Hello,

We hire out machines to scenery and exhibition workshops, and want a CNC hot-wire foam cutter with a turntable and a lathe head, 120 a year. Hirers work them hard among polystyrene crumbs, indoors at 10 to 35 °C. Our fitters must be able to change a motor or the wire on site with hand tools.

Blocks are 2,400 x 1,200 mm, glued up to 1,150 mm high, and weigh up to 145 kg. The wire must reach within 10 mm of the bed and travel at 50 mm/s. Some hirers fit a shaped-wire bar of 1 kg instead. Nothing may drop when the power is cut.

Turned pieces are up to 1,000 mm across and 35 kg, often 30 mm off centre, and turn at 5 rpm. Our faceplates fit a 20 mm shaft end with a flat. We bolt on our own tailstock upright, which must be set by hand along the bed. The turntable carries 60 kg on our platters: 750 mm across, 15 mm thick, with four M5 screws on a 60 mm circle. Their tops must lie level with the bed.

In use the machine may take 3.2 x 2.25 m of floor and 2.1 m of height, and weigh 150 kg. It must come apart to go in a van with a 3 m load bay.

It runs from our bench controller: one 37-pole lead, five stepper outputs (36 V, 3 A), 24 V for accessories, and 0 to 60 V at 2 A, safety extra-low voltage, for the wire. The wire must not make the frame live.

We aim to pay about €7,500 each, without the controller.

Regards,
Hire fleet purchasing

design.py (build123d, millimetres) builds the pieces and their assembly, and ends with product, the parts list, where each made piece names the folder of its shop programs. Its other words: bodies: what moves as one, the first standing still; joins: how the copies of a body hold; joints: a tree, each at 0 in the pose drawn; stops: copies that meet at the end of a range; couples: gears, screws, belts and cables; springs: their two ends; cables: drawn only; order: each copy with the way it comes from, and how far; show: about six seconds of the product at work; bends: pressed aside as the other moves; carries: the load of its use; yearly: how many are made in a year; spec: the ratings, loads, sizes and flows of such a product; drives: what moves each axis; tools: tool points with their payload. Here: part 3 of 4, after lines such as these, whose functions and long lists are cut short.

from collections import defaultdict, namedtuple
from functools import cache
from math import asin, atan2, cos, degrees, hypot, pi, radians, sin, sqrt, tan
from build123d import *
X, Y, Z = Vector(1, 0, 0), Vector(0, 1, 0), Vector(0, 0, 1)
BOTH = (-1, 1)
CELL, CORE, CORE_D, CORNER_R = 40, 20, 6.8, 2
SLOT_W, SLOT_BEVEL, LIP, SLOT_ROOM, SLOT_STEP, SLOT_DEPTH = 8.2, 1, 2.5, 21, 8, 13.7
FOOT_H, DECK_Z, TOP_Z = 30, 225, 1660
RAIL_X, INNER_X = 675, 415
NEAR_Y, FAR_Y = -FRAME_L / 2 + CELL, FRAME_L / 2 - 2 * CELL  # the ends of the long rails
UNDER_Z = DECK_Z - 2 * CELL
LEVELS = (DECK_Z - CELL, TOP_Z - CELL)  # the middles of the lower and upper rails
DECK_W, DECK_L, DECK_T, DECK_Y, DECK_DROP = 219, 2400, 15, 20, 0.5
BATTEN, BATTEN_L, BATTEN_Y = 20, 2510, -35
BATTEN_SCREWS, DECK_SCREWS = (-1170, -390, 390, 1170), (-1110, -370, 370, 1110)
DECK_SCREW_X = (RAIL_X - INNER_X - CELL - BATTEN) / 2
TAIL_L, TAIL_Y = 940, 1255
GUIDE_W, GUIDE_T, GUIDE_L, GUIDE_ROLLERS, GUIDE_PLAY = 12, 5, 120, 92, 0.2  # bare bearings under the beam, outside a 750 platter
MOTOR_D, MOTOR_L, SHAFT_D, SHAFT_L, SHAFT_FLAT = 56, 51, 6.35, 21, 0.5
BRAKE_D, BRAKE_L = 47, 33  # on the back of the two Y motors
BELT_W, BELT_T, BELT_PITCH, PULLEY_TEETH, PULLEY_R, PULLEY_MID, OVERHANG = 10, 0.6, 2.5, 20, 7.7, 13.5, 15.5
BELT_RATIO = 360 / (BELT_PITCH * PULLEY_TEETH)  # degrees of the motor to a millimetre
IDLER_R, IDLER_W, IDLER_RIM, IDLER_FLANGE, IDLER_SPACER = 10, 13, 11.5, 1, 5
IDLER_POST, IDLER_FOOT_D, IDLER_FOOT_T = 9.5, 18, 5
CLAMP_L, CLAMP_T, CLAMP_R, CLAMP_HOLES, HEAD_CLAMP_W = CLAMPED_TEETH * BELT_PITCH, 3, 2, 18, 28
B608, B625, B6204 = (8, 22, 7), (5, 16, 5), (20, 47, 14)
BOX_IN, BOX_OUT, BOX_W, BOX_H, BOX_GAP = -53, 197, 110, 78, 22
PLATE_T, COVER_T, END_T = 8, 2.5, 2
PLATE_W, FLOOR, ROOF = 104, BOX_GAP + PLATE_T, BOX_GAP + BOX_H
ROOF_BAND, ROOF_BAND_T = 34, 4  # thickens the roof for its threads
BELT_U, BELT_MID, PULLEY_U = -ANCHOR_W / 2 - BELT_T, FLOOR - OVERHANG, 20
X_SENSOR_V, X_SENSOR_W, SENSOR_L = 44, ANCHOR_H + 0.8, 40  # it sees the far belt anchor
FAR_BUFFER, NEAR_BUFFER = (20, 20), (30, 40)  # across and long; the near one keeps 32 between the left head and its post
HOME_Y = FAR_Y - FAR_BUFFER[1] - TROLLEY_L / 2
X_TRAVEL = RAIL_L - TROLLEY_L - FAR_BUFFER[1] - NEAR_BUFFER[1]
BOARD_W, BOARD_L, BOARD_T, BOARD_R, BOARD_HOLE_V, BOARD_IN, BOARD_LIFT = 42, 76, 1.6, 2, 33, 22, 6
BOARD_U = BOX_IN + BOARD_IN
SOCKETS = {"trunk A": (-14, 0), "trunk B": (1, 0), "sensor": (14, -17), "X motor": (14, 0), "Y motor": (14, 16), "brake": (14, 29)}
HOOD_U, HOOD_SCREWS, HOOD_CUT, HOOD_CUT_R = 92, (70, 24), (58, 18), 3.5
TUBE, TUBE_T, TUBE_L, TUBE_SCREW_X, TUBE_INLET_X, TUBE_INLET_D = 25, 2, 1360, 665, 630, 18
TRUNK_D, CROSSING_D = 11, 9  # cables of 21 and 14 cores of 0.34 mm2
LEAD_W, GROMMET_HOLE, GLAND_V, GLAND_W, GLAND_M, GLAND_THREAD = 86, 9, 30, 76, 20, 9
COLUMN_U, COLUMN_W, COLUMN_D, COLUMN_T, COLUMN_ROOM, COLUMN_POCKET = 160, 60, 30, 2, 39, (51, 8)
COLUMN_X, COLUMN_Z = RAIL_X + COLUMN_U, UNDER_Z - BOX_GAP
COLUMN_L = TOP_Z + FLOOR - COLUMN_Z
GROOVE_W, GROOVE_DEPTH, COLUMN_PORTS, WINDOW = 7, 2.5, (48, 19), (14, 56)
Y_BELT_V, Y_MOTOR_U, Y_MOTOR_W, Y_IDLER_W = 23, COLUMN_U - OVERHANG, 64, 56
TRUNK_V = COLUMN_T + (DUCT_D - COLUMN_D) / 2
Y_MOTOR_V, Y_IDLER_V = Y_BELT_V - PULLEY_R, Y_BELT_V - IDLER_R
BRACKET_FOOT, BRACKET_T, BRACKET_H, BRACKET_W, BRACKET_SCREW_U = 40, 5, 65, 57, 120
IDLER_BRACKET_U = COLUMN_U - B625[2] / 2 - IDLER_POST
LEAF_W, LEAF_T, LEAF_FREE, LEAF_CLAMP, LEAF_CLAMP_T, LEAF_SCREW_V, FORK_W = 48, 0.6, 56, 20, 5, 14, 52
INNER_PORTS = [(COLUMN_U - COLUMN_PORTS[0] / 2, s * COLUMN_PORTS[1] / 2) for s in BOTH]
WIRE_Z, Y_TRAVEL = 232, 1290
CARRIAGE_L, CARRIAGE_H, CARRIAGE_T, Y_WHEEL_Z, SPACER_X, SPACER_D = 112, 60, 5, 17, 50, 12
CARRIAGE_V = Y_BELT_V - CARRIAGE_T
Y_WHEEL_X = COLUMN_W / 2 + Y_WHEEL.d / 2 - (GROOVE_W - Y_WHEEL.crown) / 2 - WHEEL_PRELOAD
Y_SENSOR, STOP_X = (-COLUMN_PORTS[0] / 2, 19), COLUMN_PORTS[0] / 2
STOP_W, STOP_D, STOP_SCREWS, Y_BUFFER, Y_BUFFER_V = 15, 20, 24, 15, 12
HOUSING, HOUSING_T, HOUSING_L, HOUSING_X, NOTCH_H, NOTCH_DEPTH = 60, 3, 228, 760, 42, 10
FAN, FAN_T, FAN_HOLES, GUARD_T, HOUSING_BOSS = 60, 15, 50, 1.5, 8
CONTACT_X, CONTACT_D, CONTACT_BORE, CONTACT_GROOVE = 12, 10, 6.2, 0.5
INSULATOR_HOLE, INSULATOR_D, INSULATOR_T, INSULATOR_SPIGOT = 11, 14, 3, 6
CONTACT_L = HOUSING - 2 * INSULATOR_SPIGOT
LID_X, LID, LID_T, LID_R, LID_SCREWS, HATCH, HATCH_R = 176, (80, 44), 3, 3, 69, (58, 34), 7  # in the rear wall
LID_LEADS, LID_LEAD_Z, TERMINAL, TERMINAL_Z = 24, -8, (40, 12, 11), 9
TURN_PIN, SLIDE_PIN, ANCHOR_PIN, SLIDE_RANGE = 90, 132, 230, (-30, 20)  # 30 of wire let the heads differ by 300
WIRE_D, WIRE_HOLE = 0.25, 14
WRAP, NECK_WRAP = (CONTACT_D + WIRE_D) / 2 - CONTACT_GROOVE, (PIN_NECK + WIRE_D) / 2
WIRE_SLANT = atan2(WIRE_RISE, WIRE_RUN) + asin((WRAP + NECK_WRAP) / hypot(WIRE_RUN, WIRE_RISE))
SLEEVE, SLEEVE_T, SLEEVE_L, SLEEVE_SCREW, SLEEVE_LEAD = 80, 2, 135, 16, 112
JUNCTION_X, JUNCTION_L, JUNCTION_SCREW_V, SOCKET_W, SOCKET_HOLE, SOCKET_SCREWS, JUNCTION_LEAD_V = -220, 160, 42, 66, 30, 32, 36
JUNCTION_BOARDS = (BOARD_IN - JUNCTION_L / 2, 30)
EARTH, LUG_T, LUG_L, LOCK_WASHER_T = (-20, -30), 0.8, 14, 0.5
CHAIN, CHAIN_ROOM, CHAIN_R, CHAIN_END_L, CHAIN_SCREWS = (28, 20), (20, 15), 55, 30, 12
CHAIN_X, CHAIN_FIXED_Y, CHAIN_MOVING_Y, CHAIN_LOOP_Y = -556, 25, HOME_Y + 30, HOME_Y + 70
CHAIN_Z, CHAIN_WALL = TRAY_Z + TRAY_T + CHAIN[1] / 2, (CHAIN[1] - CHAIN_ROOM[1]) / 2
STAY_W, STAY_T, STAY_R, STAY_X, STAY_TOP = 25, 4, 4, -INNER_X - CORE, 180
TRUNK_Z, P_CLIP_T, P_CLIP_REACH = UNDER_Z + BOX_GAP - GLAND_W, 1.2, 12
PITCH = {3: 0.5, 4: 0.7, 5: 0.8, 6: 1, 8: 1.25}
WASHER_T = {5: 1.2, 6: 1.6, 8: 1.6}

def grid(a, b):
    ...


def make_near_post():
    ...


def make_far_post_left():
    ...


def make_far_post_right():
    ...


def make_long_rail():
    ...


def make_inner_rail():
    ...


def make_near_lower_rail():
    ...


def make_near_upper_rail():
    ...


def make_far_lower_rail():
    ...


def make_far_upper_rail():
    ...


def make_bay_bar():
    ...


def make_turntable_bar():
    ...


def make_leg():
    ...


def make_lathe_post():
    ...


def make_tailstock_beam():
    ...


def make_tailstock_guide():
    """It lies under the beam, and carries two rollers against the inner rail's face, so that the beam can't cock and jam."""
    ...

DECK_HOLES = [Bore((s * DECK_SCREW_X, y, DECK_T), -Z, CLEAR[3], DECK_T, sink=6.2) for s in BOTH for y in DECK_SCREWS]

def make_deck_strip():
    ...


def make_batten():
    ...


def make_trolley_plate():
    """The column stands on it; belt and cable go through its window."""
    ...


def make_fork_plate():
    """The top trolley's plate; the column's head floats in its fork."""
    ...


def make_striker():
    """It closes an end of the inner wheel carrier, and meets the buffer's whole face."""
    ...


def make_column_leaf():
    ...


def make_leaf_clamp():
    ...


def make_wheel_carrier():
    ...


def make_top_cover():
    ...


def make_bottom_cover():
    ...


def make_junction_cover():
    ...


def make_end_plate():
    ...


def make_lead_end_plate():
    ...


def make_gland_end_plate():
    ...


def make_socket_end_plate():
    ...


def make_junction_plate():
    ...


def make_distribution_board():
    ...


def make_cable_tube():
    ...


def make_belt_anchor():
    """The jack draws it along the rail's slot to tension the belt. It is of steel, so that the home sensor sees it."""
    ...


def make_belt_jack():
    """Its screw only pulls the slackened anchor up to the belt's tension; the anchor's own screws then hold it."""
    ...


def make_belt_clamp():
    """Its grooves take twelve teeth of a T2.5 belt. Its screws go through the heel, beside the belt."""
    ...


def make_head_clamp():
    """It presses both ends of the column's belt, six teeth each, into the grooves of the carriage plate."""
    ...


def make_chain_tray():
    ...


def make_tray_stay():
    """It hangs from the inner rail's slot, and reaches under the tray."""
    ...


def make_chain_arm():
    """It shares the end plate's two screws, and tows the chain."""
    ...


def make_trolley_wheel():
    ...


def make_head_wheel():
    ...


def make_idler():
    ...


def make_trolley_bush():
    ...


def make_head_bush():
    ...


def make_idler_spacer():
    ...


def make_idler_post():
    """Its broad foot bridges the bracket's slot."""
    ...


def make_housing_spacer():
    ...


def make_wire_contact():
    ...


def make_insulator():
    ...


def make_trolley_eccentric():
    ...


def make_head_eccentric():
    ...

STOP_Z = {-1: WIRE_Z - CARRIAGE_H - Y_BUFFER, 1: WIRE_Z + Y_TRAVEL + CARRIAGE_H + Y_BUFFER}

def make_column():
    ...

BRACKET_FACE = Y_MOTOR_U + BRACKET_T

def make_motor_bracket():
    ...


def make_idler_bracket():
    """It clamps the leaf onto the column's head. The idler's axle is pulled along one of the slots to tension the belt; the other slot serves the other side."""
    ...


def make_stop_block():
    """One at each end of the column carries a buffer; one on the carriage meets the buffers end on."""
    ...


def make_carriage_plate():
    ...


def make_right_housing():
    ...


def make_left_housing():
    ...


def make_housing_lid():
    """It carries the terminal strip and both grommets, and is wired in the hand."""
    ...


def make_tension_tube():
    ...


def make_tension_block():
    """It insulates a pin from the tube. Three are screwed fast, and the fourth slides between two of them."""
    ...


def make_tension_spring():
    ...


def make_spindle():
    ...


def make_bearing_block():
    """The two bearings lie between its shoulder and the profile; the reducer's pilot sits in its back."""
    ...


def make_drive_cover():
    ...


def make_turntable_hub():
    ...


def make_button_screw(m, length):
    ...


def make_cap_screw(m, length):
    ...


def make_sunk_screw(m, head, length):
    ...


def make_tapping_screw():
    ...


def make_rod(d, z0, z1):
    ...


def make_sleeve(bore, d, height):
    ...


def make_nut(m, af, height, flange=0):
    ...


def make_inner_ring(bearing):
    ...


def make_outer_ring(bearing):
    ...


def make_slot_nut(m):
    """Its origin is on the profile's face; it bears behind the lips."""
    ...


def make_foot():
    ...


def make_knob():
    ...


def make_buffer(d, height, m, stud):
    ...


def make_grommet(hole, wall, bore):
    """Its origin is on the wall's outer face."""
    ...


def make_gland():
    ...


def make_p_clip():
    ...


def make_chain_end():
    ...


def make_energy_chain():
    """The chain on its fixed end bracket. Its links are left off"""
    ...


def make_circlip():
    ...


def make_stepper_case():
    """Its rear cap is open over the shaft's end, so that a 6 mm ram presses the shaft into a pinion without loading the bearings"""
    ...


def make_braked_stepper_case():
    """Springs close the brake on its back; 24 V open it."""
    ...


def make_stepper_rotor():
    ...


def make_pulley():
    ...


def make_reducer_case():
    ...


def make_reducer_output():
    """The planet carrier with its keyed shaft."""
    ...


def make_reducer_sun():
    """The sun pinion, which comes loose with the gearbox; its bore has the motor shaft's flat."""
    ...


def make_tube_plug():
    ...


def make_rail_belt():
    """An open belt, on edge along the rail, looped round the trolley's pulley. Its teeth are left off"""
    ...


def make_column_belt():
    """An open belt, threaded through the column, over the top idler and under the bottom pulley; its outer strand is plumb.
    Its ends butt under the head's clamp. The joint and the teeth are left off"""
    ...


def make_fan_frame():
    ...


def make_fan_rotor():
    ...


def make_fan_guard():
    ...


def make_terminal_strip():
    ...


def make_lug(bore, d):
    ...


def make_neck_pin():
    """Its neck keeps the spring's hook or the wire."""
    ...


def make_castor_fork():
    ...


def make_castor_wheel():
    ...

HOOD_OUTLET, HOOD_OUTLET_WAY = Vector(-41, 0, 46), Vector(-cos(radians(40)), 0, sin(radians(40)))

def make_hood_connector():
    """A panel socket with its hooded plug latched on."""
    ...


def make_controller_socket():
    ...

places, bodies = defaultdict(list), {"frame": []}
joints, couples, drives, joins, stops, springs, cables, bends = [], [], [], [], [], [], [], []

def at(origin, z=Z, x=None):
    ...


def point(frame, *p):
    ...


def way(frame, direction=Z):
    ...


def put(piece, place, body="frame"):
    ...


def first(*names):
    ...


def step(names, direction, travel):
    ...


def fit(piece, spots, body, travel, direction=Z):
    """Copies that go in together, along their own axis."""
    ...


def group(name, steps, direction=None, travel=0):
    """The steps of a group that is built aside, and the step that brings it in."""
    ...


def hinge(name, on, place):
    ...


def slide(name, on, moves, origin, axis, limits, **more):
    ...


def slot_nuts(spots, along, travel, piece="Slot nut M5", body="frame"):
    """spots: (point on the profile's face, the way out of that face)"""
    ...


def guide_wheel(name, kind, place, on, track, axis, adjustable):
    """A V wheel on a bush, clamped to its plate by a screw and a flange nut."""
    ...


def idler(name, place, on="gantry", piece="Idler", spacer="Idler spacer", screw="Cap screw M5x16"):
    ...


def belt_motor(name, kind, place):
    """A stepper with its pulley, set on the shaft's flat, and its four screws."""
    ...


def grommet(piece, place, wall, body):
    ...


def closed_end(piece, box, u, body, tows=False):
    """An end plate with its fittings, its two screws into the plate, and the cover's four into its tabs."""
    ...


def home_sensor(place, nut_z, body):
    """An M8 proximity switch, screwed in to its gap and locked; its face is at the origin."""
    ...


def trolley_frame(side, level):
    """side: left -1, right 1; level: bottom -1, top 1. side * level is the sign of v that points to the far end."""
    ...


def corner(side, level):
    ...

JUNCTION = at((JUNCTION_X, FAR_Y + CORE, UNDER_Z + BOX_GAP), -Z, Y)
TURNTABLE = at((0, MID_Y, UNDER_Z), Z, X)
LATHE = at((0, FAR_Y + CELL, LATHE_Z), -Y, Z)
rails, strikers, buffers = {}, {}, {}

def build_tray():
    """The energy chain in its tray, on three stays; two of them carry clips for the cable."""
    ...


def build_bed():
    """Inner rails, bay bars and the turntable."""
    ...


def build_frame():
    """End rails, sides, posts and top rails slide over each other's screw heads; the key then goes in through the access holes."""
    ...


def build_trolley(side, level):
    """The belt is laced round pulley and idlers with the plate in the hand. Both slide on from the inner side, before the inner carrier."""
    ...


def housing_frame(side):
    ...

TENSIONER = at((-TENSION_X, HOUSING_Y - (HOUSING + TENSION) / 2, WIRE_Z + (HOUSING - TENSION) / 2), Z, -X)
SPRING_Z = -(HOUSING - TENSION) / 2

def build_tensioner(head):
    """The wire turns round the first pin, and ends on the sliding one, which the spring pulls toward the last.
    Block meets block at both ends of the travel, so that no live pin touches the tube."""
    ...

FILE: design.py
def build_housing(side, label, head):
    """The wire's contact at the inner end, the fan at the outer one, and the lid with the terminals behind."""
    duct = housing_frame(side)
    post = at(point(duct, CONTACT_X, 0, 0))
    steps = [first(put(f"{label.title()} housing", duct, head)), step(put("Wire contact", post, head), -side * X, 25)]
    steps.append(step(put("Wire lug", post * at((0, 0, -CONTACT_L / 2), Z, side * X), head), side * X, HOUSING_L))
    steps += [fit("Insulator", [post * at((0, 0, s * HOUSING / 2), -s * Z)], head, 15, -Z) for s in BOTH]
    steps.append(fit("Contact rod", [post * Pos(0, 0, 68)], head, 120))
    for piece, lift in (("Washer M6", 0), ("Nut M6", WASHER_T[6])):
        steps += [fit(piece, [post * at((0, 0, s * (HOUSING / 2 + INSULATOR_T + lift)), s * Z)], head, 45) for s in BOTH]
    if side < 0:
        steps += build_tensioner(head)
    end = duct * at((HOUSING_L, 0, 0), X, Y)
    fan = [put("Fan frame", end, head), put("Fan rotor", end, f"{label} fan")]
    hinge(f"{label} fan", head, end)
    drives.append({"joint": f"{label} fan", "by": fan, "rated": 0.002, "peak": 0.004, "speed": 24000})
    steps += [step(fan, way(end), 20), fit("Fan guard", [end * Pos(0, 0, FAN_T)], head, 10)]
    steps.append(fit("Button screw M4x25", [end * Pos(a, b, FAN_T + GUARD_T) for a, b in grid(FAN_HOLES, FAN_HOLES)], head, 30))
    face = duct * at((LID_X, HOUSING / 2, 0), Y, -X)
    lid, strip = put("Housing lid", face, head), face * at((0, TERMINAL_Z, 0), -Z, X)
    parts = [first(lid), fit("Terminal strip", [strip], head, 10), fit("Button screw M3x14", [strip * Pos(0, 0, TERMINAL[2])], head, 20)]
    parts += [grommet(f"{kind} grommet", face * Pos(s * LID_LEADS / 2, LID_LEAD_Z, LID_T), lid, head) for kind, s in zip(("Housing", "Sensor"), BOTH)]
    return [*steps, *group(lid, parts, way(face), 20), fit("Button screw M4x10", [face * Pos(s * LID_SCREWS / 2, 0, LID_T) for s in BOTH], head, 15)]


def stop_block(place, screw, body):
    block = put("Stop block", place, body)
    return block, [step(block, Y, 15), fit(screw, [place * at((0, STOP_D, s * STOP_SCREWS / 2), Y) for s in BOTH], body, 35)]


def build_column(side):
    """The column goes onto its bottom trolley, then the motor under it, the head from above, the idler on top, and the belt."""
    label = "right" if side > 0 else "left"
    head, axis, x = f"{label} head", f"Y {label}", side * COLUMN_X
    top, bottom, centre = trolley_frame(side, 1), trolley_frame(side, -1), Pos(x, HOME_Y, WIRE_Z)
    column = put("Column", Pos(x, HOME_Y, COLUMN_Z), "gantry")
    steps = [step(column, Z, 30), fit("Sunk screw M5x20", [bottom * Pos(COLUMN_U + u, v, FLOOR) for u, v in grid(*COLUMN_PORTS)], "gantry", 25)]
    slide(axis, "gantry", head, (x, HOME_Y, WIRE_Z), Z, (0, Y_TRAVEL))

    bracket = first(put("Motor bracket", bottom * at((BRACKET_FACE, -side * Y_MOTOR_V, FLOOR), Z, -X), "gantry"))
    motor, pulley, more = belt_motor(f"{axis} motor", "Braked stepper", bottom * at((Y_MOTOR_U, -side * Y_MOTOR_V, Y_MOTOR_W), X, Z))
    # Without current the brake holds 63 N on the belt; the head weighs 16 N with its load.
    drives.append({"joint": axis, "by": motor, "rated": 75, "peak": 110, "speed": 50, "brake": True})
    steps += group(f"{axis} drive", [bracket, *more], way(bottom), 30)
    steps.append(fit("Button screw M5x14", [bottom * at((BRACKET_SCREW_U, (s - side) * Y_MOTOR_V, BOX_GAP), -Z) for s in BOTH], "gantry", 15))
    steps.append(fit("Button screw M4x10", [centre * at((Y_SENSOR[0], COLUMN_D / 2, Y_SENSOR[1]), Y)], "gantry", 15))  # the sensor's target

    parts = [first(put("Carriage plate", centre * at((0, Y_BELT_V, 0), -Y, X), head))]
    for k, (u, z) in enumerate(grid(2 * Y_WHEEL_X, 2 * Y_WHEEL_Z), 1):
        parts += guide_wheel(f"{head} wheel {k}", "Head", centre * at((u, 0, z), Y, Z * z), head, column, axis, u > 0)
    striker, more = stop_block(centre * Pos(STOP_X, Y_BELT_V, 0), "Button screw M4x25", head)
    parts += [*more, *home_sensor(centre * at((Y_SENSOR[0], CARRIAGE_V + 0.2, Y_SENSOR[1]), Y), CARRIAGE_T - 0.2, head)]
    parts.append(fit("Housing spacer", [centre * at((s * SPACER_X, CARRIAGE_V, 0), -Y) for s in BOTH], head, 40))
    parts += group(f"{label} housing", build_housing(side, label, head), list(-Y), 20)
    parts.append(fit("Cap screw M5x50", [centre * at((s * SPACER_X, Y_BELT_V, 0), Y) for s in BOTH], head, 50))
    ends = []
    for end, limit in zip(BOTH, (0, Y_TRAVEL)):
        place = at((x + STOP_X, HOME_Y + COLUMN_D / 2, STOP_Z[end]), -end * Z, -end * X)
        ends.append([*stop_block(place, "Button screw M4x30", "gantry")[1], fit("Column buffer", [place * Pos(0, Y_BUFFER_V, CARRIAGE_H / 2)], "gantry", 15)])
        stops.append({"joint": axis, "at": limit, "between": [striker, ends[-1][-1]["put"][0]]})
    steps += [*ends[0], *group(head, parts, list(Z), COLUMN_L), *ends[1]]

    belt = put("Column belt", Pos(x, HOME_Y, 0), "gantry")
    axle = top * at((COLUMN_U, side * Y_IDLER_V, Y_IDLER_W), -X)
    tyre, more = idler(f"{axis} idler", axle, spacer="Idler post", screw="Cap screw M5x25")
    nut = fit("Flange nut M5", [axle * Pos(0, 0, B625[2] / 2 + IDLER_POST + BRACKET_T)], "gantry", 45)
    steps += [fit("Column leaf", [top * Pos(0, 0, FLOOR)], "gantry", 15), fit("Idler bracket", [top * at((IDLER_BRACKET_U, 0, FLOOR + LEAF_T), Z, -X)], "gantry", 15),
              fit("Cap screw M5x20", [top * Pos(u, v, FLOOR + LEAF_T + BRACKET_T) for u, v in INNER_PORTS], "gantry", 45), *more, nut]
    couples.append({"follows": f"{axis} idler", "drive": f"{axis} motor", "between": [tyre, pulley], "belt": belt})
    clamp = centre * at((0, Y_BELT_V + BELT_T, 0), Y, X)
    steps += [{"put": [belt], "in_place": "threaded"}, fit("Head clamp", [clamp], head, 15)]
    couples.append({"follows": f"{axis} motor", "drive": axis, "ratio": side * BELT_RATIO, "between": [pulley, steps[-1]["put"][0]], "belt": belt})
    return steps + [fit("Button screw M4x10", [clamp * Pos(s * CLAMP_HOLES / 2, 0, CLAMP_T) for s in BOTH], head, 15)]


def close_box(side, level):
    box, tows = trolley_frame(side, level), (side, level) == (-1, -1)
    if level > 0:
        hood = box * Pos(HOOD_U, 0, ROOF)
        parts = [first(put("Top cover", box, "gantry")), fit("Hood connector", [hood], "gantry", 15)]
        parts.append(fit("Button screw M3x8", [hood * Pos(u, v, 4) for u, v in grid(*HOOD_SCREWS)], "gantry", 60))
        parts.append(fit("Button screw M4x40", [box * at((TUBE_SCREW_X - RAIL_X, 0, ROOF - ROOF_BAND_T), -Z)], "gantry", 45))  # a stud for the cable tube
        steps = group(f"{corner(side, level)} cover", parts, way(box), BOX_H + 5)
    else:
        steps = [fit("Bottom cover", [box], "gantry", BOX_OUT - BOX_IN + 10, X)]  # it slides off to the side, clear of the floor
    steps += closed_end("Gland end plate" if tows else "End plate", box, BOX_IN, "gantry", tows)
    return steps + closed_end("Lead end plate" if level > 0 else "End plate", box, BOX_OUT, "gantry")


def build_cable_tube():
    place = Pos(0, HOME_Y, TOP_Z + ROOF + TUBE / 2)
    tube = put("Cable tube", place, "gantry")
    steps = [step(tube, Z, 45), *[grommet("Tube grommet", place * Pos(s * TUBE_INLET_X, 0, TUBE / 2), tube, "gantry") for s in BOTH]]
    return steps + [fit("Lock nut M4", [place * Pos(s * TUBE_SCREW_X, 0, TUBE / 2) for s in BOTH], "gantry", 15)]

def build_deck():
    """Battens on the rails' side slots, the plywood on them, and the tailstock beam."""
    steps = []
    for side in BOTH:
        middle = side * (RAIL_X + INNER_X) / 2
        for s in BOTH:
            place = Pos(middle + s * DECK_SCREW_X, BATTEN_Y, DECK_Z - CORE)
            steps.append(step(put("Batten", place), Z, 40))
            spots = [place * at((-s * BATTEN / 2, y, 0), -s * X) for y in BATTEN_SCREWS]
            steps += [fit("Batten washer", spots, "frame", 10), fit("Button screw M5x30", [spot * Pos(0, 0, WASHER_T[5]) for spot in spots], "frame", 35)]
        deck = Pos(middle, DECK_Y, DECK_Z - DECK_DROP - DECK_T)
        steps += [fit("Deck strip", [deck], "frame", 30), fit("Deck screw", [deck * Pos(h.at) for h in DECK_HOLES], "frame", 30)]
    beam = put("Tailstock beam", at((-TAIL_L / 2, TAIL_Y, DECK_Z + CORE), X, Y), "tailstock")
    parts = [first(beam)]
    for side in BOTH:
        place = Pos(side * (INNER_X - CORE - GUIDE_PLAY - B625[1] / 2), TAIL_Y, DECK_Z)
        spots = [place * Pos(0, s * CORE, 0) for s in BOTH]
        parts.append(slot_nuts([(spot.position, -Z) for spot in spots], side * X, 120, body="tailstock"))
        guide = put("Tailstock guide", place, "tailstock")
        parts += [step(guide, -Z, 20), fit("Button screw M5x12", [spot * at((0, 0, -GUIDE_T), -Z) for spot in spots], "tailstock", 35)]
        for s in BOTH:
            axle = place * Pos(0, s * GUIDE_ROLLERS / 2, -GUIDE_T - IDLER_SPACER - B625[2] / 2)
            parts += idler(f"tailstock roller {side + 2 + (s > 0)}", axle, "tailstock", None)[1]
    knobs = fit("Clamp knob", [Pos(s * INNER_X, TAIL_Y, DECK_Z + CELL) for s in BOTH], "tailstock", 55)
    limits = (TAIL_Y + GUIDE_L / 2 - FAR_Y, TAIL_Y - GUIDE_L / 2 - NEAR_Y)
    # The two knobs clamp the beam onto both inner rails, and are slackened to slide it; they have no joints
    slide("tailstock", "frame", "tailstock", (0, TAIL_Y, DECK_Z), -Y, limits, holds_by=[beam, "Inner rail-1"])
    stops.extend({"joint": "tailstock", "at": end, "between": [guide, rail]} for end, rail in zip(limits, ("Far lower rail-1", "Near lower rail-1")))
    return [*steps, *group("tailstock", parts, list(Z), 45), knobs]


slide("X", "frame", "gantry", (0, HOME_Y, LEVELS[0]), -Y, (0, X_TRAVEL))
order = [*build_bed(), *build_tray(), *build_frame(), *build_deck()]
for side in BOTH:
    order += [*build_trolley(side, 1), *close_box(side, 1)]
order += build_cable_tube()
stops.extend({"joint": "X", "at": limit, "between": [strikers[side, -1, end], buffers[side, -1, end]]} for limit, end in ((0, 1), (X_TRAVEL, -1)) for side in BOTH)

# Supplies, all from the controller, which stands apart, through the 37-pole socket of the junction box:
#   36 V, chopped at 3 A peak (2.1 A rms) a phase, four cores to each of five drivers: the two left X motors in series, the two right ones,
#     both Y motors in series (so the heads can't be driven apart), the turntable, the lathe.
#   0 to 60 V, 2 A, safety extra-low voltage: the wire; out by the left coiled lead, back by the right one. The controller halts when its current fails.
#   24 V, 0.2 A: the two fans and the four home sensors, pulled up on the boards. Left X and right X have an input each. The Y sensors are
#     in parallel, so that homing ends with both heads on their buffers, level.
#   24 V, 0.5 A, switched: opens both Y brakes, on a core of its own.
#   Earth: a core to its own screw on the junction plate, and so to the frame.
#   The stop button is on the controller, and drops the 36 V, the wire's supply and the brakes', so that the heads stay. The steppers have no encoders.
# Every cable ends in a plug at each end. A board's two trunk sockets are joined pole for pole, so each core that runs on has its joint there.
# Its four outlets are of four families, so that no plug fits the wrong one:
#   junction box: turntable and lathe on one board, the trailing cable on the other;
#   bottom boxes: X motor, Y motor, brake, X sensor; top boxes: X motor, coiled lead (wire, fan, Y sensor). The other outlets are spare.
# Cores of 0.34 mm2: trailing cable 20, left column 19, right column 12 (all of 21-core cable); cable tube 14.
# Contacts are crimped on the bench, and clicked into their plugs once the cable is pulled in. Plugs and ties are left off
BOARD_TOP, HIGH = FLOOR + BOARD_LIFT + BOARD_T, ROOF - 10
COIL_R, COIL_TURNS, COIL_TOP, COIL_END = 8, 36, Vector(900, HOME_Y, 1680), Vector(HOUSING_X + LID_X + LID_LEADS / 2, HOME_Y + 22, 310)
HANK, HANK_R = (-55, 1465, 295), (50, 90)
WORLD, GREY, BLACK = Location(), "light grey plastic", "black rubber"


def run(body, frame, *spots):
    """Points of a cable as (place, heading) in a frame."""
    return [[body, point(frame, *p), way(frame, Vector(d).normalized())] for p, d in spots]


def bent(radius, *corners):
    """Places and headings of a cable that goes from corner to corner, and bends round each at radius."""
    ps = [Vector(p) for p in corners]
    ways = [(b - a).normalized() for a, b in zip(ps, ps[1:])]
    yield ps[0], ways[0]
    for p, a, b in zip(ps[1:], ways, ways[1:]):
        reach = radius * tan(radians(a.get_angle(b)) / 2)
        yield from ((p - a * reach, a), (p + b * reach, b))
    yield ps[-1], ways[-1]


def plug(socket, w, v=0, board_u=BOARD_U):
    """The last two corners of a cable that comes down from w onto a socket, v from its middle."""
    u, v = board_u + SOCKETS[socket][0], SOCKETS[socket][1] + v
    return (u, v, w), (u, v, BOARD_TOP)


def reverse(points):
    return [[body, p, [-c + 0.0 for c in d]] for body, p, d in points[::-1]]


def cable(d, finish, *runs):
    cables.append({"d": d, "finish": finish, "through": [p for points in runs for p in points]})


def lead(d, finish, body, frame, *corners):
    cable(d, finish, run(body, frame, *bent(3 * d, *corners)))


def coil(side):
    axis = COIL_END - COIL_TOP
    for k in range(4 * COIL_TURNS + 1):
        radial, round_ = Vector(cos(k * pi / 2), sin(k * pi / 2), 0), Vector(-sin(k * pi / 2), cos(k * pi / 2), 0)
        p, d = COIL_TOP + axis * (k / 4 / COIL_TURNS) + radial * COIL_R, round_ * (2 * pi * COIL_R) + axis / COIL_TURNS
        yield (side * p.X, p.Y, p.Z), (side * d.X, d.Y, d.Z)


U, V, W = (1, 0, 0), (0, 1, 0), (0, 0, 1)
NU, NV, NW = (-1, 0, 0), (0, -1, 0), (0, 0, -1)
TRUNK_R = 3 * TRUNK_D
crossing = []
for side in BOTH:
    head, top, bottom, duct = f"{'right' if side > 0 else 'left'} head", trolley_frame(side, 1), trolley_frame(side, -1), housing_frame(side)
    for box in (top, bottom):
        lead(3, BLACK, "gantry", box, (PULLEY_U - MOTOR_D / 2 + 0.5, 0, 74), *plug("X motor", 74))
    # Bottom box: X sensor, Y motor and brake
    back, rear = -side, Y_MOTOR_U - MOTOR_L
    lead(3, BLACK, "gantry", bottom, (0, back * X_SENSOR_V, X_SENSOR_W + SENSOR_L), (0, back * X_SENSOR_V, 79), *plug("sensor", 79))
    lead(3, BLACK, "gantry", bottom, *[(u, back * Y_MOTOR_V + 26, Y_MOTOR_W) for u in (rear, 56)], (36, 33, Y_MOTOR_W), (5, 33, Y_MOTOR_W), *plug("Y motor", Y_MOTOR_W))
    lead(2.5, BLACK, "gantry", bottom, *[(u, back * Y_MOTOR_V + 12, 52) for u in (rear - BRAKE_L, 54)], (42, 34, 52), (0, 34, 52), *plug("brake", 52))
    # Trunk up the column, and from the top board to the hood connector
    cable(TRUNK_D, GREY,
          reverse(run("gantry", bottom, *bent(TRUNK_R, (COLUMN_U, back * TRUNK_V, 0), (COLUMN_U, back * TRUNK_V, 48), (COLUMN_U, -back * 36, HIGH),
                                              *plug("trunk A", HIGH, back * 8)))),
          run("gantry", top, *bent(TRUNK_R, (COLUMN_U, side * TRUNK_V, 0), (COLUMN_U, side * TRUNK_V, HIGH), (105, -side * 34, HIGH), (20, -side * 34, HIGH),
                                   *plug("trunk A", HIGH, -side * 8))))
    lead(7, GREY, "gantry", top, (HOOD_U, 0, ROOF - 5), (HOOD_U, 0, 68), (52, side * 40, 68), (-12, side * 40, 68), *plug("trunk B", 68, side * 10))
    inlet, floor = TUBE_INLET_X - RAIL_X, ROOF + TUBE_T + CROSSING_D / 2
    outlet = Vector(HOOD_U, 0, ROOF) + HOOD_OUTLET
    crossing.append(run("gantry", top, (outlet, HOOD_OUTLET_WAY), ((8, 0, 204), (-0.5, 0, 0.85)), ((-22, 0, 228), NU), ((inlet - 4, 0, 198), (0.1, 0, -1)),
                        *bent(3 * CROSSING_D, (inlet + 2, 0, 145), (inlet + 2, 0, floor), (inlet - 100, 0, floor))))
    # Coiled lead, to the terminal strip on the housing's lid; from there, with slack to lift the lid out, to the wire's contact, the fan and the sensor
    wall, strip = HOUSING / 2, HOUSING / 2 - TERMINAL[2]
    coiled, sensor = (LID_X + s * LID_LEADS / 2 for s in (1, -1))
    cable(5, BLACK,
          run("gantry", top, *bent(15, *plug("sensor", 54)[::-1], (8, -42, 54), (168, -42, 54), (180, 0, LEAD_W), (BOX_OUT + 6, 0, LEAD_W)), ((226, 0, 58), (0.2, 0, -1))),
          run("gantry", WORLD, *coil(side)),
          run(head, duct, ((coiled, wall + 26, LID_LEAD_Z + 8 * side), (0, -1, -side)),
              *bent(15, (coiled, wall + 7, LID_LEAD_Z), (coiled, 2, LID_LEAD_Z), (coiled - 28, 2, TERMINAL_Z), (coiled - 28, strip, TERMINAL_Z))))
    lug = side * (2 - CONTACT_L / 2)
    lead(2.5, "white plastic", head, duct, (LID_X - 6, strip, TERMINAL_Z + 4), (LID_X - 6, -16, 16), (130, -16, 16), (130, 16, 16), (100, 16, 16), (100, -12, lug / 2),
         (60, 0, lug), (CONTACT_X + LUG_L, 0, lug))
    for u, z, finish in ((11, 14, "red plastic"), (6, 10, BLACK)):
        lead(1.5, finish, head, duct, (LID_X + u, strip, z), (LID_X + u, -20, z), (208, -20, z), (208, 15, z), (220, 15, z), (220, -2, z - 4), (HOUSING_L, -2, z - 4))
    tail = CARRIAGE_V + 0.2 + SENSOR_L
    cable(3, BLACK,
          run(head, Pos(side * COLUMN_X, HOME_Y, WIRE_Z), *bent(9, (Y_SENSOR[0], tail, Y_SENSOR[1]), (Y_SENSOR[0], tail + 12, Y_SENSOR[1]),
                                                                (side * (sensor + HOUSING_X - COLUMN_X), tail + 12, side * LID_LEAD_Z),
                                                                (side * (sensor + HOUSING_X - COLUMN_X), 30, side * LID_LEAD_Z))),
          run(head, duct, *bent(9, (sensor, wall + 7, LID_LEAD_Z), (sensor, -6, LID_LEAD_Z), (LID_X + 16, -6, TERMINAL_Z), (LID_X + 16, strip, TERMINAL_Z))))
cable(CROSSING_D, "white plastic", crossing[0], reverse(crossing[1]))

# The trailing cable runs in clips under the left inner rail, and through the energy chain
BOX_END, CLIP_X, CHAIN_TOP, TOWED = JUNCTION_L / 2, STAY_X + TRUNK_D / 2 + P_CLIP_T, CHAIN_Z + 2 * CHAIN_R, trolley_frame(-1, -1)
FIXED_GLAND, MOVING_GLAND = (Vector(point(box, u + GLAND_THREAD - END_T, -GLAND_V, GLAND_W)) for box, u in ((JUNCTION, -BOX_END), (TOWED, BOX_IN)))
cable(TRUNK_D, GREY,
      run("frame", WORLD, *bent(TRUNK_R, FIXED_GLAND, FIXED_GLAND - Y * 80, (CLIP_X, 950, TRUNK_Z), (CLIP_X, -60, TRUNK_Z), (CHAIN_X, -60, CHAIN_Z), (CHAIN_X, 0, CHAIN_Z)),
          ((CHAIN_X, CHAIN_LOOP_Y, CHAIN_Z), V), ((CHAIN_X, CHAIN_LOOP_Y + CHAIN_R, CHAIN_Z + CHAIN_R), W), ((CHAIN_X, CHAIN_LOOP_Y, CHAIN_TOP), NV)),
      run("gantry", WORLD, *bent(TRUNK_R, (CHAIN_X, CHAIN_MOVING_Y, CHAIN_TOP), *[(CHAIN_X, MOVING_GLAND.Y, z) for z in (CHAIN_TOP, MOVING_GLAND.Z)], MOVING_GLAND)))
for body, box, u in (("frame", JUNCTION, JUNCTION_BOARDS[0]), ("gantry", TOWED, BOARD_U)):  # its cores, from each gland to their plug
    lead(7, GREY, body, box, (u - 20, -GLAND_V, GLAND_W), (u + 6, -GLAND_V, GLAND_W), *plug("trunk B", 52, -6, u))
for d, v, u in zip((7, 5), (6, -6), JUNCTION_BOARDS):  # the controller's cores
    lead(d, GREY, "frame", JUNCTION, (BOX_END - 10, v, SOCKET_W + 9), *plug("trunk A", SOCKET_W + 9, v, u))
LUG_W = FLOOR + LOCK_WASHER_T + 2
lead(2.5, "green plastic", "frame", JUNCTION, (BOX_END - 10, -8, 57), (62, -8, 57), (52, EARTH[1], 57), (4, EARTH[1], 57), (4, EARTH[1], LUG_W), (EARTH[0] + LUG_L, EARTH[1], LUG_W))


def junction_inlet(s, socket):
    v = s * JUNCTION_LEAD_V
    return run("frame", JUNCTION, *bent(15, (BOX_END + 10, v, SOCKET_W), (BOX_END - 14, v, SOCKET_W), *plug(socket, SOCKET_W, 0, JUNCTION_BOARDS[1])))


def drive_outlet(place):
    return run("frame", place, ((0, MOTOR_D / 2 - 0.5, -SLEEVE_LEAD), V), ((0, SLEEVE / 2 + 5, -SLEEVE_LEAD), V))


def hank():
    """The lathe lead's spare length hangs behind the far rail."""
    for k in range(1, 10):
        c, s = cos(k * pi / 2), sin(k * pi / 2)
        yield (HANK[0] + HANK_R[0] * s, HANK[1] + 1.5 * k, HANK[2] + HANK_R[1] * c), (c, 0, -s)


cable(5, GREY, drive_outlet(LATHE),
      run("frame", WORLD, ((-62, 1472, 900), NW), ((-50, 1462, 470), NW), ((-35, 1458, 385), (0.7, 0, -0.7)), *hank(),
          ((-40, 1490, 150), (-0.6, 0.1, -0.8)), ((-160, 1480, 103), (-0.9, -0.4, 0))), junction_inlet(1, "Y motor"))
cable(5, BLACK, drive_outlet(TURNTABLE),
      run("frame", WORLD, ((150, 420, 75), (0.4, 0.9, 0.1)), ((290, 720, 112), (0.6, 0.8, 0.1)), ((INNER_X, 900, UNDER_Z - 3), V),
          ((INNER_X, FAR_Y + 38, UNDER_Z - 3), V), ((392, FAR_Y + 60, 156), (-0.8, 0, 0.6)), ((330, FAR_Y + 43, 175), NU),
          ((-225, FAR_Y + 43, 175), NU), ((-256, FAR_Y + 95, 168), (0, 1, -0.2)), ((-256, FAR_Y + 140, 130), NW)), junction_inlet(-1, "X motor"))

# The cutting wire: nickel-chromium, 0.25 mm
ALONG, ACROSS = cos(WIRE_SLANT), sin(WIRE_SLANT)
cable(WIRE_D, "steel",
      run("right head", housing_frame(1), ((CONTACT_X, WRAP, 0), NU)),
      run("left head", housing_frame(-1), ((CONTACT_X, WRAP, 0), U), ((CONTACT_X + WRAP * ACROSS, WRAP * ALONG, 0), (ALONG, -ACROSS, 0))),
      run("left head", TENSIONER, ((TURN_PIN - NECK_WRAP * ACROSS, NECK_WRAP * ALONG, SPRING_Z), (ALONG, ACROSS, 0)), ((TURN_PIN, NECK_WRAP, SPRING_Z), U)),
      run("tensioner", TENSIONER, ((SLIDE_PIN, NECK_WRAP, SPRING_Z), U)))


def copies(name, piece):
    return [place * piece for place in places[name]]


if __name__ == "__main__":
    assembly = Compound(children=[
        *copies("Near post", make_near_post()),  # Near post
        *copies("Far post left", make_far_post_left()),  # Far post left
        *copies("Far post right", make_far_post_right()),  # Far post right
        *copies("Long rail", make_long_rail()),  # Long rail
        *copies("Inner rail", make_inner_rail()),  # Inner rail
        *copies("Near lower rail", make_near_lower_rail()),  # Near lower rail
        *copies("Near upper rail", make_near_upper_rail()),  # Near upper rail
        *copies("Far lower rail", make_far_lower_rail()),  # Far lower rail
        *copies("Far upper rail", make_far_upper_rail()),  # Far upper rail
        *copies("Bay bar", make_bay_bar()),  # Bay bar
        *copies("Turntable bar", make_turntable_bar()),  # Turntable bar
        *copies("Leg", make_leg()),  # Leg
        *copies("Lathe post", make_lathe_post()),  # Lathe post
        *copies("Tailstock beam", make_tailstock_beam()),  # Tailstock beam
        *copies("Tailstock guide", make_tailstock_guide()),  # Tailstock guide
        *copies("Wheel carrier", make_wheel_carrier()),  # Wheel carrier
        *copies("Top cover", make_top_cover()),  # Top cover
        *copies("Bottom cover", make_bottom_cover()),  # Bottom cover
        *copies("Junction cover", make_junction_cover()),  # Junction cover
        *copies("Cable tube", make_cable_tube()),  # Cable tube
        *copies("Belt anchor", make_belt_anchor()),  # Belt anchor
        *copies("Belt jack", make_belt_jack()),  # Belt jack
        *copies("Column", make_column()),  # Column
        *copies("Motor bracket", make_motor_bracket()),  # Motor bracket
        *copies("Idler bracket", make_idler_bracket()),  # Idler bracket
        *copies("Stop block", make_stop_block()),  # Stop block
        *copies("Right housing", make_right_housing()),  # Right housing
        *copies("Left housing", make_left_housing()),  # Left housing
        *copies("Tension tube", make_tension_tube()),  # Tension tube
        *copies("Drive cover", make_drive_cover()),  # Drive cover
        *copies("Chain tray", make_chain_tray()),  # Chain tray
        *copies("Chain arm", make_chain_arm()),  # Chain arm
        *copies("Tray stay", make_tray_stay()),  # Tray stay
        *copies("Trolley plate", make_trolley_plate()),  # Trolley plate
        *copies("Fork plate", make_fork_plate()),  # Fork plate
        *copies("Junction plate", make_junction_plate()),  # Junction plate
        *copies("Carriage plate", make_carriage_plate()),  # Carriage plate
        *copies("Bearing block", make_bearing_block()),  # Bearing block
        *copies("Turntable hub", make_turntable_hub()),  # Turntable hub
        *copies("Idler spacer", make_idler_spacer()),  # Idler spacer
        *copies("Housing spacer", make_housing_spacer()),  # Housing spacer
        *copies("End plate", make_end_plate()),  # End plate
        *copies("Lead end plate", make_lead_end_plate()),  # Lead end plate
        *copies("Gland end plate", make_gland_end_plate()),  # Gland end plate
        *copies("Socket end plate", make_socket_end_plate()),  # Socket end plate
        *copies("Belt clamp", make_belt_clamp()),  # Belt clamp
        *copies("Head clamp", make_head_clamp()),  # Head clamp
        *copies("Striker", make_striker()),  # Striker
        *copies("Leaf clamp", make_leaf_clamp()),  # Leaf clamp
        *copies("Housing lid", make_housing_lid()),  # Housing lid
        *copies("Column leaf", make_column_leaf()),  # Column leaf
        *copies("Trolley wheel", make_trolley_wheel()),  # Trolley wheel
        *copies("Head wheel", make_head_wheel()),  # Head wheel
        *copies("Idler", make_idler()),  # Idler
        *copies("Tension block", make_tension_block()),  # Tension block
        *copies("Trolley bush", make_trolley_bush()),  # Trolley bush
        *copies("Head bush", make_head_bush()),  # Head bush
        *copies("Trolley eccentric", make_trolley_eccentric()),  # Trolley eccentric
        *copies("Head eccentric", make_head_eccentric()),  # Head eccentric
        *copies("Idler post", make_idler_post()),  # Idler post
        *copies("Deck strip", make_deck_strip()),  # Deck strip
        *copies("Batten", make_batten()),  # Batten
        *copies("Wire contact", make_wire_contact()),  # Wire contact
        *copies("Insulator", make_insulator()),  # Insulator
        *copies("Spindle", make_spindle()),  # Spindle
        *copies("Tension spring", make_tension_spring()),  # Tension spring
        *copies("Distribution board", make_distribution_board()),  # Distribution board
        *copies("Frame screw", make_button_screw(8, 25)),  # Frame screw
        *copies("Button screw M3x8", make_button_screw(3, 8)),  # Button screw M3x8
        *copies("Button screw M3x10", make_button_screw(3, 10)),  # Button screw M3x10
        *copies("Button screw M3x14", make_button_screw(3, 14)),  # Button screw M3x14
        *copies("Button screw M4x8", make_button_screw(4, 8)),  # Button screw M4x8
        *copies("Button screw M4x10", make_button_screw(4, 10)),  # Button screw M4x10
        *copies("Button screw M4x12", make_button_screw(4, 12)),  # Button screw M4x12
        *copies("Button screw M4x25", make_button_screw(4, 25)),  # Button screw M4x25
        *copies("Button screw M4x6", make_button_screw(4, 6)),  # Button screw M4x6
        *copies("Button screw M4x30", make_button_screw(4, 30)),  # Button screw M4x30
        *copies("Button screw M4x40", make_button_screw(4, 40)),  # Button screw M4x40
        *copies("Button screw M5x12", make_button_screw(5, 12)),  # Button screw M5x12
        *copies("Button screw M5x14", make_button_screw(5, 14)),  # Button screw M5x14
        *copies("Button screw M5x16", make_button_screw(5, 16)),  # Button screw M5x16
        *copies("Button screw M5x30", make_button_screw(5, 30)),  # Button screw M5x30
        *copies("Cap screw M4x10", make_cap_screw(4, 10)),  # Cap screw M4x10
        *copies("Cap screw M4x60", make_cap_screw(4, 60)),  # Cap screw M4x60
        *copies("Cap screw M5x16", make_cap_screw(5, 16)),  # Cap screw M5x16
        *copies("Cap screw M5x20", make_cap_screw(5, 20)),  # Cap screw M5x20
        *copies("Cap screw M5x25", make_cap_screw(5, 25)),  # Cap screw M5x25
        *copies("Cap screw M5x35", make_cap_screw(5, 35)),  # Cap screw M5x35
        *copies("Cap screw M5x40", make_cap_screw(5, 40)),  # Cap screw M5x40
        *copies("Cap screw M5x50", make_cap_screw(5, 50)),  # Cap screw M5x50
        *copies("Cap screw M8x35", make_cap_screw(8, 35)),  # Cap screw M8x35
        *copies("Cap screw M8x60", make_cap_screw(8, 60)),  # Cap screw M8x60
        *copies("Sunk screw M3x6", make_sunk_screw(3, 6.7, 6)),  # Sunk screw M3x6
        *copies("Sunk screw M5x20", make_sunk_screw(5, 11.2, 20)),  # Sunk screw M5x20
        *copies("Deck screw", make_sunk_screw(3, 6, 25)),  # Deck screw
        *copies("Cover screw", make_tapping_screw()),  # Cover screw
        *copies("Pulley set screw", make_rod(3, -5, 0)),  # Pulley set screw
        *copies("Hub set screw", make_rod(8, -10, 0)),  # Hub set screw
        *copies("Contact rod", make_rod(6, -110, 0)),  # Contact rod
        *copies("Tension pin", make_neck_pin()),  # Tension pin
        *copies("Nut M6", make_nut(6, 10, 5.2)),  # Nut M6
        *copies("Lock nut M3", make_nut(3, 5.5, 4)),  # Lock nut M3
        *copies("Lock nut M4", make_nut(4, 7, 5)),  # Lock nut M4
        *copies("Washer M6", make_sleeve(6.4, 12, WASHER_T[6])),  # Washer M6
        *copies("Washer M8", make_sleeve(8.4, 16, WASHER_T[8])),  # Washer M8
        *copies("Batten washer", make_sleeve(5.3, 15, WASHER_T[5])),  # Batten washer
        *copies("Foot nut", make_nut(8, 13, 4)),  # Foot nut
        *copies("Sensor nut", make_nut(8, 13, 4)),  # Sensor nut
        *copies("Inner ring 608", make_inner_ring(B608)),  # Inner ring 608
        *copies("Outer ring 608", make_outer_ring(B608)),  # Outer ring 608
        *copies("Inner ring 625", make_inner_ring(B625)),  # Inner ring 625
        *copies("Outer ring 625", make_outer_ring(B625)),  # Outer ring 625
        *copies("Inner ring 6204", make_inner_ring(B6204)),  # Inner ring 6204
        *copies("Outer ring 6204", make_outer_ring(B6204)),  # Outer ring 6204
        *copies("Cable gland", make_gland()),  # Cable gland
        *copies("Gland nut", make_nut(GLAND_M, 26, 6)),  # Gland nut
        *copies("Flange nut M5", make_nut(5, 8, 5, 11.8)),  # Flange nut M5
        *copies("Flange nut M8", make_nut(8, 13, 8, 17)),  # Flange nut M8
        *copies("Slot nut M5", make_slot_nut(5)),  # Slot nut M5
        *copies("Slot nut M8", make_slot_nut(8)),  # Slot nut M8
        *copies("Circlip", make_circlip()),  # Circlip
        *copies("Foot", make_foot()),  # Foot
        *copies("Clamp knob", make_knob()),  # Clamp knob
        *copies("Rail buffer", make_buffer(*FAR_BUFFER, 5, 10)),  # Rail buffer
        *copies("Near buffer", make_buffer(*NEAR_BUFFER, 8, 10)),  # Near buffer
        *copies("Column buffer", make_buffer(Y_BUFFER, Y_BUFFER, 4, 10)),  # Column buffer
        *copies("Lead grommet", make_grommet(GROMMET_HOLE, END_T, 4.8)),  # Lead grommet
        *copies("Housing grommet", make_grommet(GROMMET_HOLE, LID_T, 4.8)),  # Housing grommet
        *copies("Sensor grommet", make_grommet(GROMMET_HOLE, LID_T, 2.9)),  # Sensor grommet
        *copies("Tube grommet", make_grommet(TUBE_INLET_D, TUBE_T, 14)),  # Tube grommet
        *copies("Board spacer", make_sleeve(3.2, 6, BOARD_LIFT)),  # Board spacer
        *copies("Tube plug", make_tube_plug()),  # Tube plug
        *copies("Stepper case", make_stepper_case()),  # Stepper case
        *copies("Stepper rotor", make_stepper_rotor()),  # Stepper rotor
        *copies("Braked stepper case", make_braked_stepper_case()),  # Braked stepper case
        *copies("Braked stepper rotor", make_stepper_rotor()),  # Braked stepper rotor
        *copies("Reducer sun", make_reducer_sun()),  # Reducer sun
        *copies("Reducer case", make_reducer_case()),  # Reducer case
        *copies("Reducer output", make_reducer_output()),  # Reducer output
        *copies("Pulley", make_pulley()),  # Pulley
        *copies("Rail belt", make_rail_belt()),  # Rail belt
        *copies("Column belt", make_column_belt()),  # Column belt
        *copies("Energy chain", make_energy_chain()),  # Energy chain
        *copies("Chain end", make_chain_end()),  # Chain end
        *copies("P-clip", make_p_clip()),  # P-clip
        *copies("Fan frame", make_fan_frame()),  # Fan frame
        *copies("Fan rotor", make_fan_rotor()),  # Fan rotor
        *copies("Fan guard", make_fan_guard()),  # Fan guard
        *copies("Terminal strip", make_terminal_strip()),  # Terminal strip
        *copies("Earth washer", make_sleeve(4.3, 8, LOCK_WASHER_T)),  # Earth washer
        *copies("Earth lug", make_lug(4.3, 8)),  # Earth lug
        *copies("Wire lug", make_lug(6.4, 11)),  # Wire lug
        *copies("Castor fork", make_castor_fork()),  # Castor fork
        *copies("Castor wheel", make_castor_wheel()),  # Castor wheel
        *copies("Hood connector", make_hood_connector()),  # Hood connector
        *copies("Controller socket", make_controller_socket()),  # Controller socket
        *copies("Home sensor", make_rod(8, 0, SENSOR_L)),  # Home sensor
    ])


def made(folder, material, finish):
    return {"folder": folder, "material": material, "finish": finish}


def bought(name, finish=None, material=None, grams=None, threads=None, **more):
    given = {"bought": name, "finish": finish, "material": material, "grams": grams, "threads": threads, **more}
    return {key: value for key, value in given.items() if value is not None}


def thread(male, d, z0, z1, pitch=None):
    return {"male": male, "d": d, "pitch": pitch or PITCH[d], "from": [0, 0, z0], "to": [0, 0, z1]}


ANODISED = "aluminium"
STEPPER = "stepper motor NEMA 23, round body, 3 A, 0.9 N m"
BRAKED = "stepper motor NEMA 23, round body, 3 A, 0.9 N m, with spring-applied brake 0.5 N m, 24 V 5 W"
GEARED = "planetary gearbox NEMA 23, 25:1, 20 N m"
FAN_UNIT = "fan 60 x 60 x 15 with brushless motor, 24 V 1.5 W"
CASTOR = "rigid castor 22, stem M8x50"
LOCKED = "with thread lock patch to DIN 267-28"

product = {
    "name": "CNC hot-wire foam cutter",
    "yearly": 120,
    "pieces": {
        "Near post": made("near_post", "aluminium 6063-T6", ANODISED),
        "Far post left": made("far_post_left", "aluminium 6063-T6", ANODISED),
        "Far post right": made("far_post_right", "aluminium 6063-T6", ANODISED),
        "Long rail": made("long_rail", "aluminium 6063-T6", ANODISED),
        "Inner rail": made("inner_rail", "aluminium 6063-T6", ANODISED),
        "Near lower rail": made("near_lower_rail", "aluminium 6063-T6", ANODISED),
        "Near upper rail": made("near_upper_rail", "aluminium 6063-T6", ANODISED),
        "Far lower rail": made("far_lower_rail", "aluminium 6063-T6", ANODISED),
        "Far upper rail": made("far_upper_rail", "aluminium 6063-T6", ANODISED),
        "Bay bar": made("bay_bar", "aluminium 6063-T6", ANODISED),
        "Turntable bar": made("turntable_bar", "aluminium 6063-T6", ANODISED),
        "Leg": made("leg", "aluminium 6063-T6", ANODISED),
        "Lathe post": made("lathe_post", "aluminium 6063-T6", ANODISED),
        "Tailstock beam": made("tailstock_beam", "aluminium 6063-T6", ANODISED),
        "Tailstock guide": made("tailstock_guide", "aluminium 6063-T6", ANODISED),
        "Wheel carrier": made("wheel_carrier", "aluminium 6063-T6", ANODISED),
        "Top cover": made("top_cover", "aluminium 6063-T6", ANODISED),
        "Bottom cover": made("bottom_cover", "aluminium 6063-T6", ANODISED),
        "Junction cover": made("junction_cover", "aluminium 6063-T6", ANODISED),
        "Cable tube": made("cable_tube", "aluminium 6063-T6", ANODISED),
        "Belt anchor": made("belt_anchor", "mild steel S235", "zinc steel"),
        "Belt jack": made("belt_jack", "aluminium 6063-T6", ANODISED),
        "Column": made("column", "aluminium 6063-T6", ANODISED),
        "Motor bracket": made("motor_bracket", "aluminium 6063-T6", ANODISED),
        "Idler bracket": made("idler_bracket", "aluminium 6063-T6", ANODISED),
        "Stop block": made("stop_block", "aluminium 6063-T6", ANODISED),
        "Right housing": made("right_housing", "aluminium 6063-T6", ANODISED),
        "Left housing": made("left_housing", "aluminium 6063-T6", ANODISED),
        "Tension tube": made("tension_tube", "aluminium 6063-T6", ANODISED),
        "Drive cover": made("drive_cover", "aluminium 6063-T6", ANODISED),
        "Chain tray": made("chain_tray", "aluminium 6063-T6", ANODISED),
        "Chain arm": made("chain_arm", "aluminium 6063-T6", ANODISED),
        "Tray stay": made("tray_stay", "mild steel S235", "zinc steel"),
        "Trolley plate": made("trolley_plate", "aluminium 6061-T6", ANODISED),
        "Fork plate": made("fork_plate", "aluminium 6061-T6", ANODISED),
        "Junction plate": made("junction_plate", "aluminium 6061-T6", ANODISED),
        "Carriage plate": made("carriage_plate", "aluminium 6061-T6", ANODISED),
        "Bearing block": made("bearing_block", "aluminium 6061-T6", ANODISED),
        "Turntable hub": made("turntable_hub", "aluminium 6061-T6", ANODISED),
        "Idler spacer": made("idler_spacer", "aluminium 6061-T6", ANODISED),
        "Housing spacer": made("housing_spacer", "aluminium 6061-T6", ANODISED),
        "End plate": made("end_plate", "aluminium 5052-H32", ANODISED),
        "Lead end plate": made("lead_end_plate", "aluminium 5052-H32", ANODISED),
        "Gland end plate": made("gland_end_plate", "aluminium 5052-H32", ANODISED),
        "Socket end plate": made("socket_end_plate", "aluminium 5052-H32", ANODISED),
        "Belt clamp": made("belt_clamp", "aluminium 6063-T6", ANODISED),
        "Head clamp": made("head_clamp", "aluminium 5052-H32", ANODISED),
        "Striker": made("striker", "aluminium 5052-H32", ANODISED),
        "Leaf clamp": made("leaf_clamp", "aluminium 5052-H32", ANODISED),
        "Housing lid": made("housing_lid", "aluminium 5052-H32", ANODISED),
        "Column leaf": made("column_leaf", "stainless spring steel 301", "steel"),
        "Trolley wheel": made("trolley_wheel", "acetal (POM)", "black plastic"),
        "Head wheel": made("head_wheel", "acetal (POM)", "black plastic"),
        "Idler": made("idler", "acetal (POM)", "black plastic"),
        "Tension block": made("tension_block", "acetal (POM)", "black plastic"),
        "Trolley bush": made("trolley_bush", "free-cutting steel 11SMnPb30", "zinc steel"),

        "Head bush": made("head_bush", "free-cutting steel 11SMnPb30", "zinc steel"),
        "Trolley eccentric": made("trolley_eccentric", "free-cutting steel 11SMnPb30", "zinc steel"),
        "Head eccentric": made("head_eccentric", "free-cutting steel 11SMnPb30", "zinc steel"),
        "Idler post": made("idler_post", "free-cutting steel 11SMnPb30", "zinc steel"),
        "Deck strip": made("deck_strip", "plywood", "pine"),
        "Batten": made("batten", "pine", "pine"),
        "Wire contact": made("wire_contact", "brass C360", "brass"),
        "Insulator": made("insulator", "phenolic laminate", "brown plastic"),
        "Spindle": made("spindle", "steel C45", "zinc steel"),
        "Tension spring": made("tension_spring", "stainless steel 304", "steel"),
        "Distribution board": made("distribution_board", "FR4", "green plastic"),
        # Motor, axle and set screws go in with medium thread locker. The contact rods are of grade 8.8.
        # Screws that clamp only a slot's lip or a sheet are bought with a polyamide patch, which still locks after they are set loosely and tightened later.
        "Frame screw": bought(f"ISO7380 M8x25 {LOCKED}", "zinc steel"),
        "Button screw M3x8": bought("ISO7380 M3x8", "zinc steel"),
        "Button screw M3x10": bought("ISO7380 M3x10", "zinc steel"),
        "Button screw M3x14": bought("ISO7380 M3x14", "zinc steel"),
        "Button screw M4x8": bought(f"ISO7380 M4x8 {LOCKED}", "zinc steel"),
        "Button screw M4x10": bought(f"ISO7380 M4x10 {LOCKED}", "zinc steel"),
        "Button screw M4x12": bought("ISO7380 M4x12", "zinc steel"),
        "Button screw M4x25": bought("ISO7380 M4x25", "zinc steel"),
        "Button screw M4x6": bought("ISO7380 M4x6", "zinc steel"),
        "Button screw M4x30": bought("ISO7380 M4x30", "zinc steel"),
        "Button screw M4x40": bought("ISO7380 M4x40", "zinc steel"),
        "Button screw M5x12": bought("ISO7380 M5x12", "zinc steel"),
        "Button screw M5x14": bought("ISO7380 M5x14", "zinc steel"),
        "Button screw M5x16": bought("ISO7380 M5x16", "zinc steel"),
        "Button screw M5x30": bought("ISO7380 M5x30", "zinc steel"),
        "Cap screw M4x10": bought("ISO4762 M4x10", "zinc steel"),
        "Cap screw M4x60": bought("ISO4762 M4x60", "zinc steel"),
        "Cap screw M5x16": bought("ISO4762 M5x16", "zinc steel"),
        "Cap screw M5x20": bought("ISO4762 M5x20", "zinc steel"),
        "Cap screw M5x25": bought("ISO4762 M5x25", "zinc steel"),
        "Cap screw M5x35": bought("ISO4762 M5x35", "zinc steel"),
        "Cap screw M5x40": bought("ISO4762 M5x40", "zinc steel"),
        "Cap screw M5x50": bought("ISO4762 M5x50", "zinc steel"),
        "Cap screw M8x35": bought("ISO4762 M8x35", "zinc steel"),
        "Cap screw M8x60": bought("ISO4762 M8x60", "zinc steel"),
        "Sunk screw M3x6": bought("ISO10642 M3x6", "zinc steel"),
        "Sunk screw M5x20": bought("ISO10642 M5x20", "zinc steel"),
        "Deck screw": bought("WOOD 3x25", "zinc steel"),
        "Cover screw": bought("TAPPING 2.9x9.5", "zinc steel"),
        "Pulley set screw": bought("ISO4026 M3x5"),
        "Hub set screw": bought("ISO4026 M8x10"),
        "Contact rod": bought("ROD M6x110", "zinc steel"),
        "Tension pin": bought("DIN 1469 grooved pin with neck 4x28", "zinc steel", "steel", 3),
        "Nut M6": bought("ISO4032 M6"),
        "Lock nut M3": bought("ISO10511 M3"),
        "Lock nut M4": bought("ISO10511 M4"),
        "Washer M6": bought("ISO7089 M6"),
        "Washer M8": bought("ISO7089 M8"),
        "Batten washer": bought("DIN 9021 wide washer M5", "zinc steel", "steel", 1.5),
        "Foot nut": bought("ISO4035 M8"),
        "Sensor nut": bought("ISO4035 M8x1"),
        "Inner ring 608": bought("BEARING 608"),
        "Outer ring 608": bought("BEARING 608"),
        "Inner ring 625": bought("BEARING 625"),
        "Outer ring 625": bought("BEARING 625"),
        "Inner ring 6204": bought("BEARING 6204"),
        "Outer ring 6204": bought("BEARING 6204"),
        "Cable gland": bought("cable gland M20x1.5 for cable 6 to 12", "grey plastic", "PA6", 9, [thread(True, GLAND_M, 0, -GLAND_THREAD, 1.5)]),
        "Gland nut": bought("gland lock nut M20x1.5", "grey plastic", "PA6", 2, [thread(False, GLAND_M, 0, 6, 1.5)]),
        "Flange nut M5": bought("DIN 6923 serrated flange nut M5", "zinc steel", "steel", 2, [thread(False, 5, 0, 5)]),
        "Flange nut M8": bought("DIN 6923 serrated flange nut M8", "zinc steel", "steel", 7, [thread(False, 8, 0, 8)]),
        "Slot nut M5": bought("slot nut M5 for slot 8", "zinc steel", "steel", 12, [thread(False, 5, -SLOT_BEVEL, -SLOT_STEP)]),
        "Slot nut M8": bought("slot nut M8 for slot 8", "zinc steel", "steel", 10, [thread(False, 8, -LIP, -SLOT_STEP)]),
        "Circlip": bought("DIN 471 circlip 20", "blackened steel", "spring steel", 2),
        "Foot": bought("levelling foot 38, M8x30", "black plastic", "PA6-GF30", 45, [thread(True, 8, 22, 52)]),
        "Clamp knob": bought("star knob 32, M8x50", "black plastic", "PA6-GF30", 35, [thread(True, 8, 0, -50)]),
        "Rail buffer": bought("rubber buffer 20 x 20, stud M5x10", "black rubber", "rubber", 12, [thread(True, 5, 0, -10)]),
        "Near buffer": bought("rubber buffer 30 x 40, stud M8x10", "black rubber", "rubber", 45, [thread(True, 8, 0, -10)]),
        "Column buffer": bought("rubber buffer 15 x 15, stud M4x10", "black rubber", "rubber", 6, [thread(True, 4, 0, -10)]),
        "Lead grommet": bought("strain-relief grommet 5 x 9 x 2", "black rubber", "rubber", 1),
        "Housing grommet": bought("strain-relief grommet 5 x 9 x 3", "black rubber", "rubber", 1),
        "Sensor grommet": bought("strain-relief grommet 3 x 9 x 3", "black rubber", "rubber", 1),
        "Tube grommet": bought("grommet 14 x 18 x 2", "black rubber", "rubber", 1),
        "Board spacer": bought("nylon spacer 3.2 x 6 x 6", "white plastic", "PA6", 0.2),
        "Tube plug": bought("square tube plug 80 x 80 x 2", "grey plastic", "LDPE", 25),
        "Stepper case": bought(STEPPER, "steel", "steel", 480),
        "Stepper rotor": bought(STEPPER, "steel", "steel", 170),
        "Braked stepper case": bought(BRAKED, "steel", "steel", 760),
        "Braked stepper rotor": bought(BRAKED, "steel", "steel", 190),
        "Reducer sun": bought(GEARED, "steel", "steel", 12),
        "Reducer case": bought(GEARED, "blackened steel", "steel", 560),
        "Reducer output": bought(GEARED, "steel", "steel", 190),
        "Pulley": bought("timing pulley T2.5, 20 teeth, bore 6.35", "aluminium", "aluminium", 9,
                         [{**thread(False, 3, 0, 0), "from": [8, 0, 3.5], "to": [SHAFT_D / 2, 0, 3.5]}]),
        "Rail belt": bought("open timing belt T2.5 x 10, steel-corded polyurethane, 2670 long", "white plastic", "TPU", 40),
        "Column belt": bought("open timing belt T2.5 x 10, steel-corded polyurethane, 3330 long", "white plastic", "TPU", 50),
        "Energy chain": bought("energy chain 15 x 20, R55, 1440 long, with its fixed end bracket", "black plastic", "PA6-GF30", 240),
        "Chain end": bought("end bracket for energy chain 15 x 20", "black plastic", "PA6-GF30", 8),
        "P-clip": bought("nylon P-clip 11", "white plastic", "PA6", 1),
        "Fan frame": bought(FAN_UNIT, "grey plastic", "PBT-GF30", 22),
        "Fan rotor": bought(FAN_UNIT, "black plastic", "PBT-GF30", 14),
        "Fan guard": bought("wire fan guard 60", "chrome", "steel", 8),
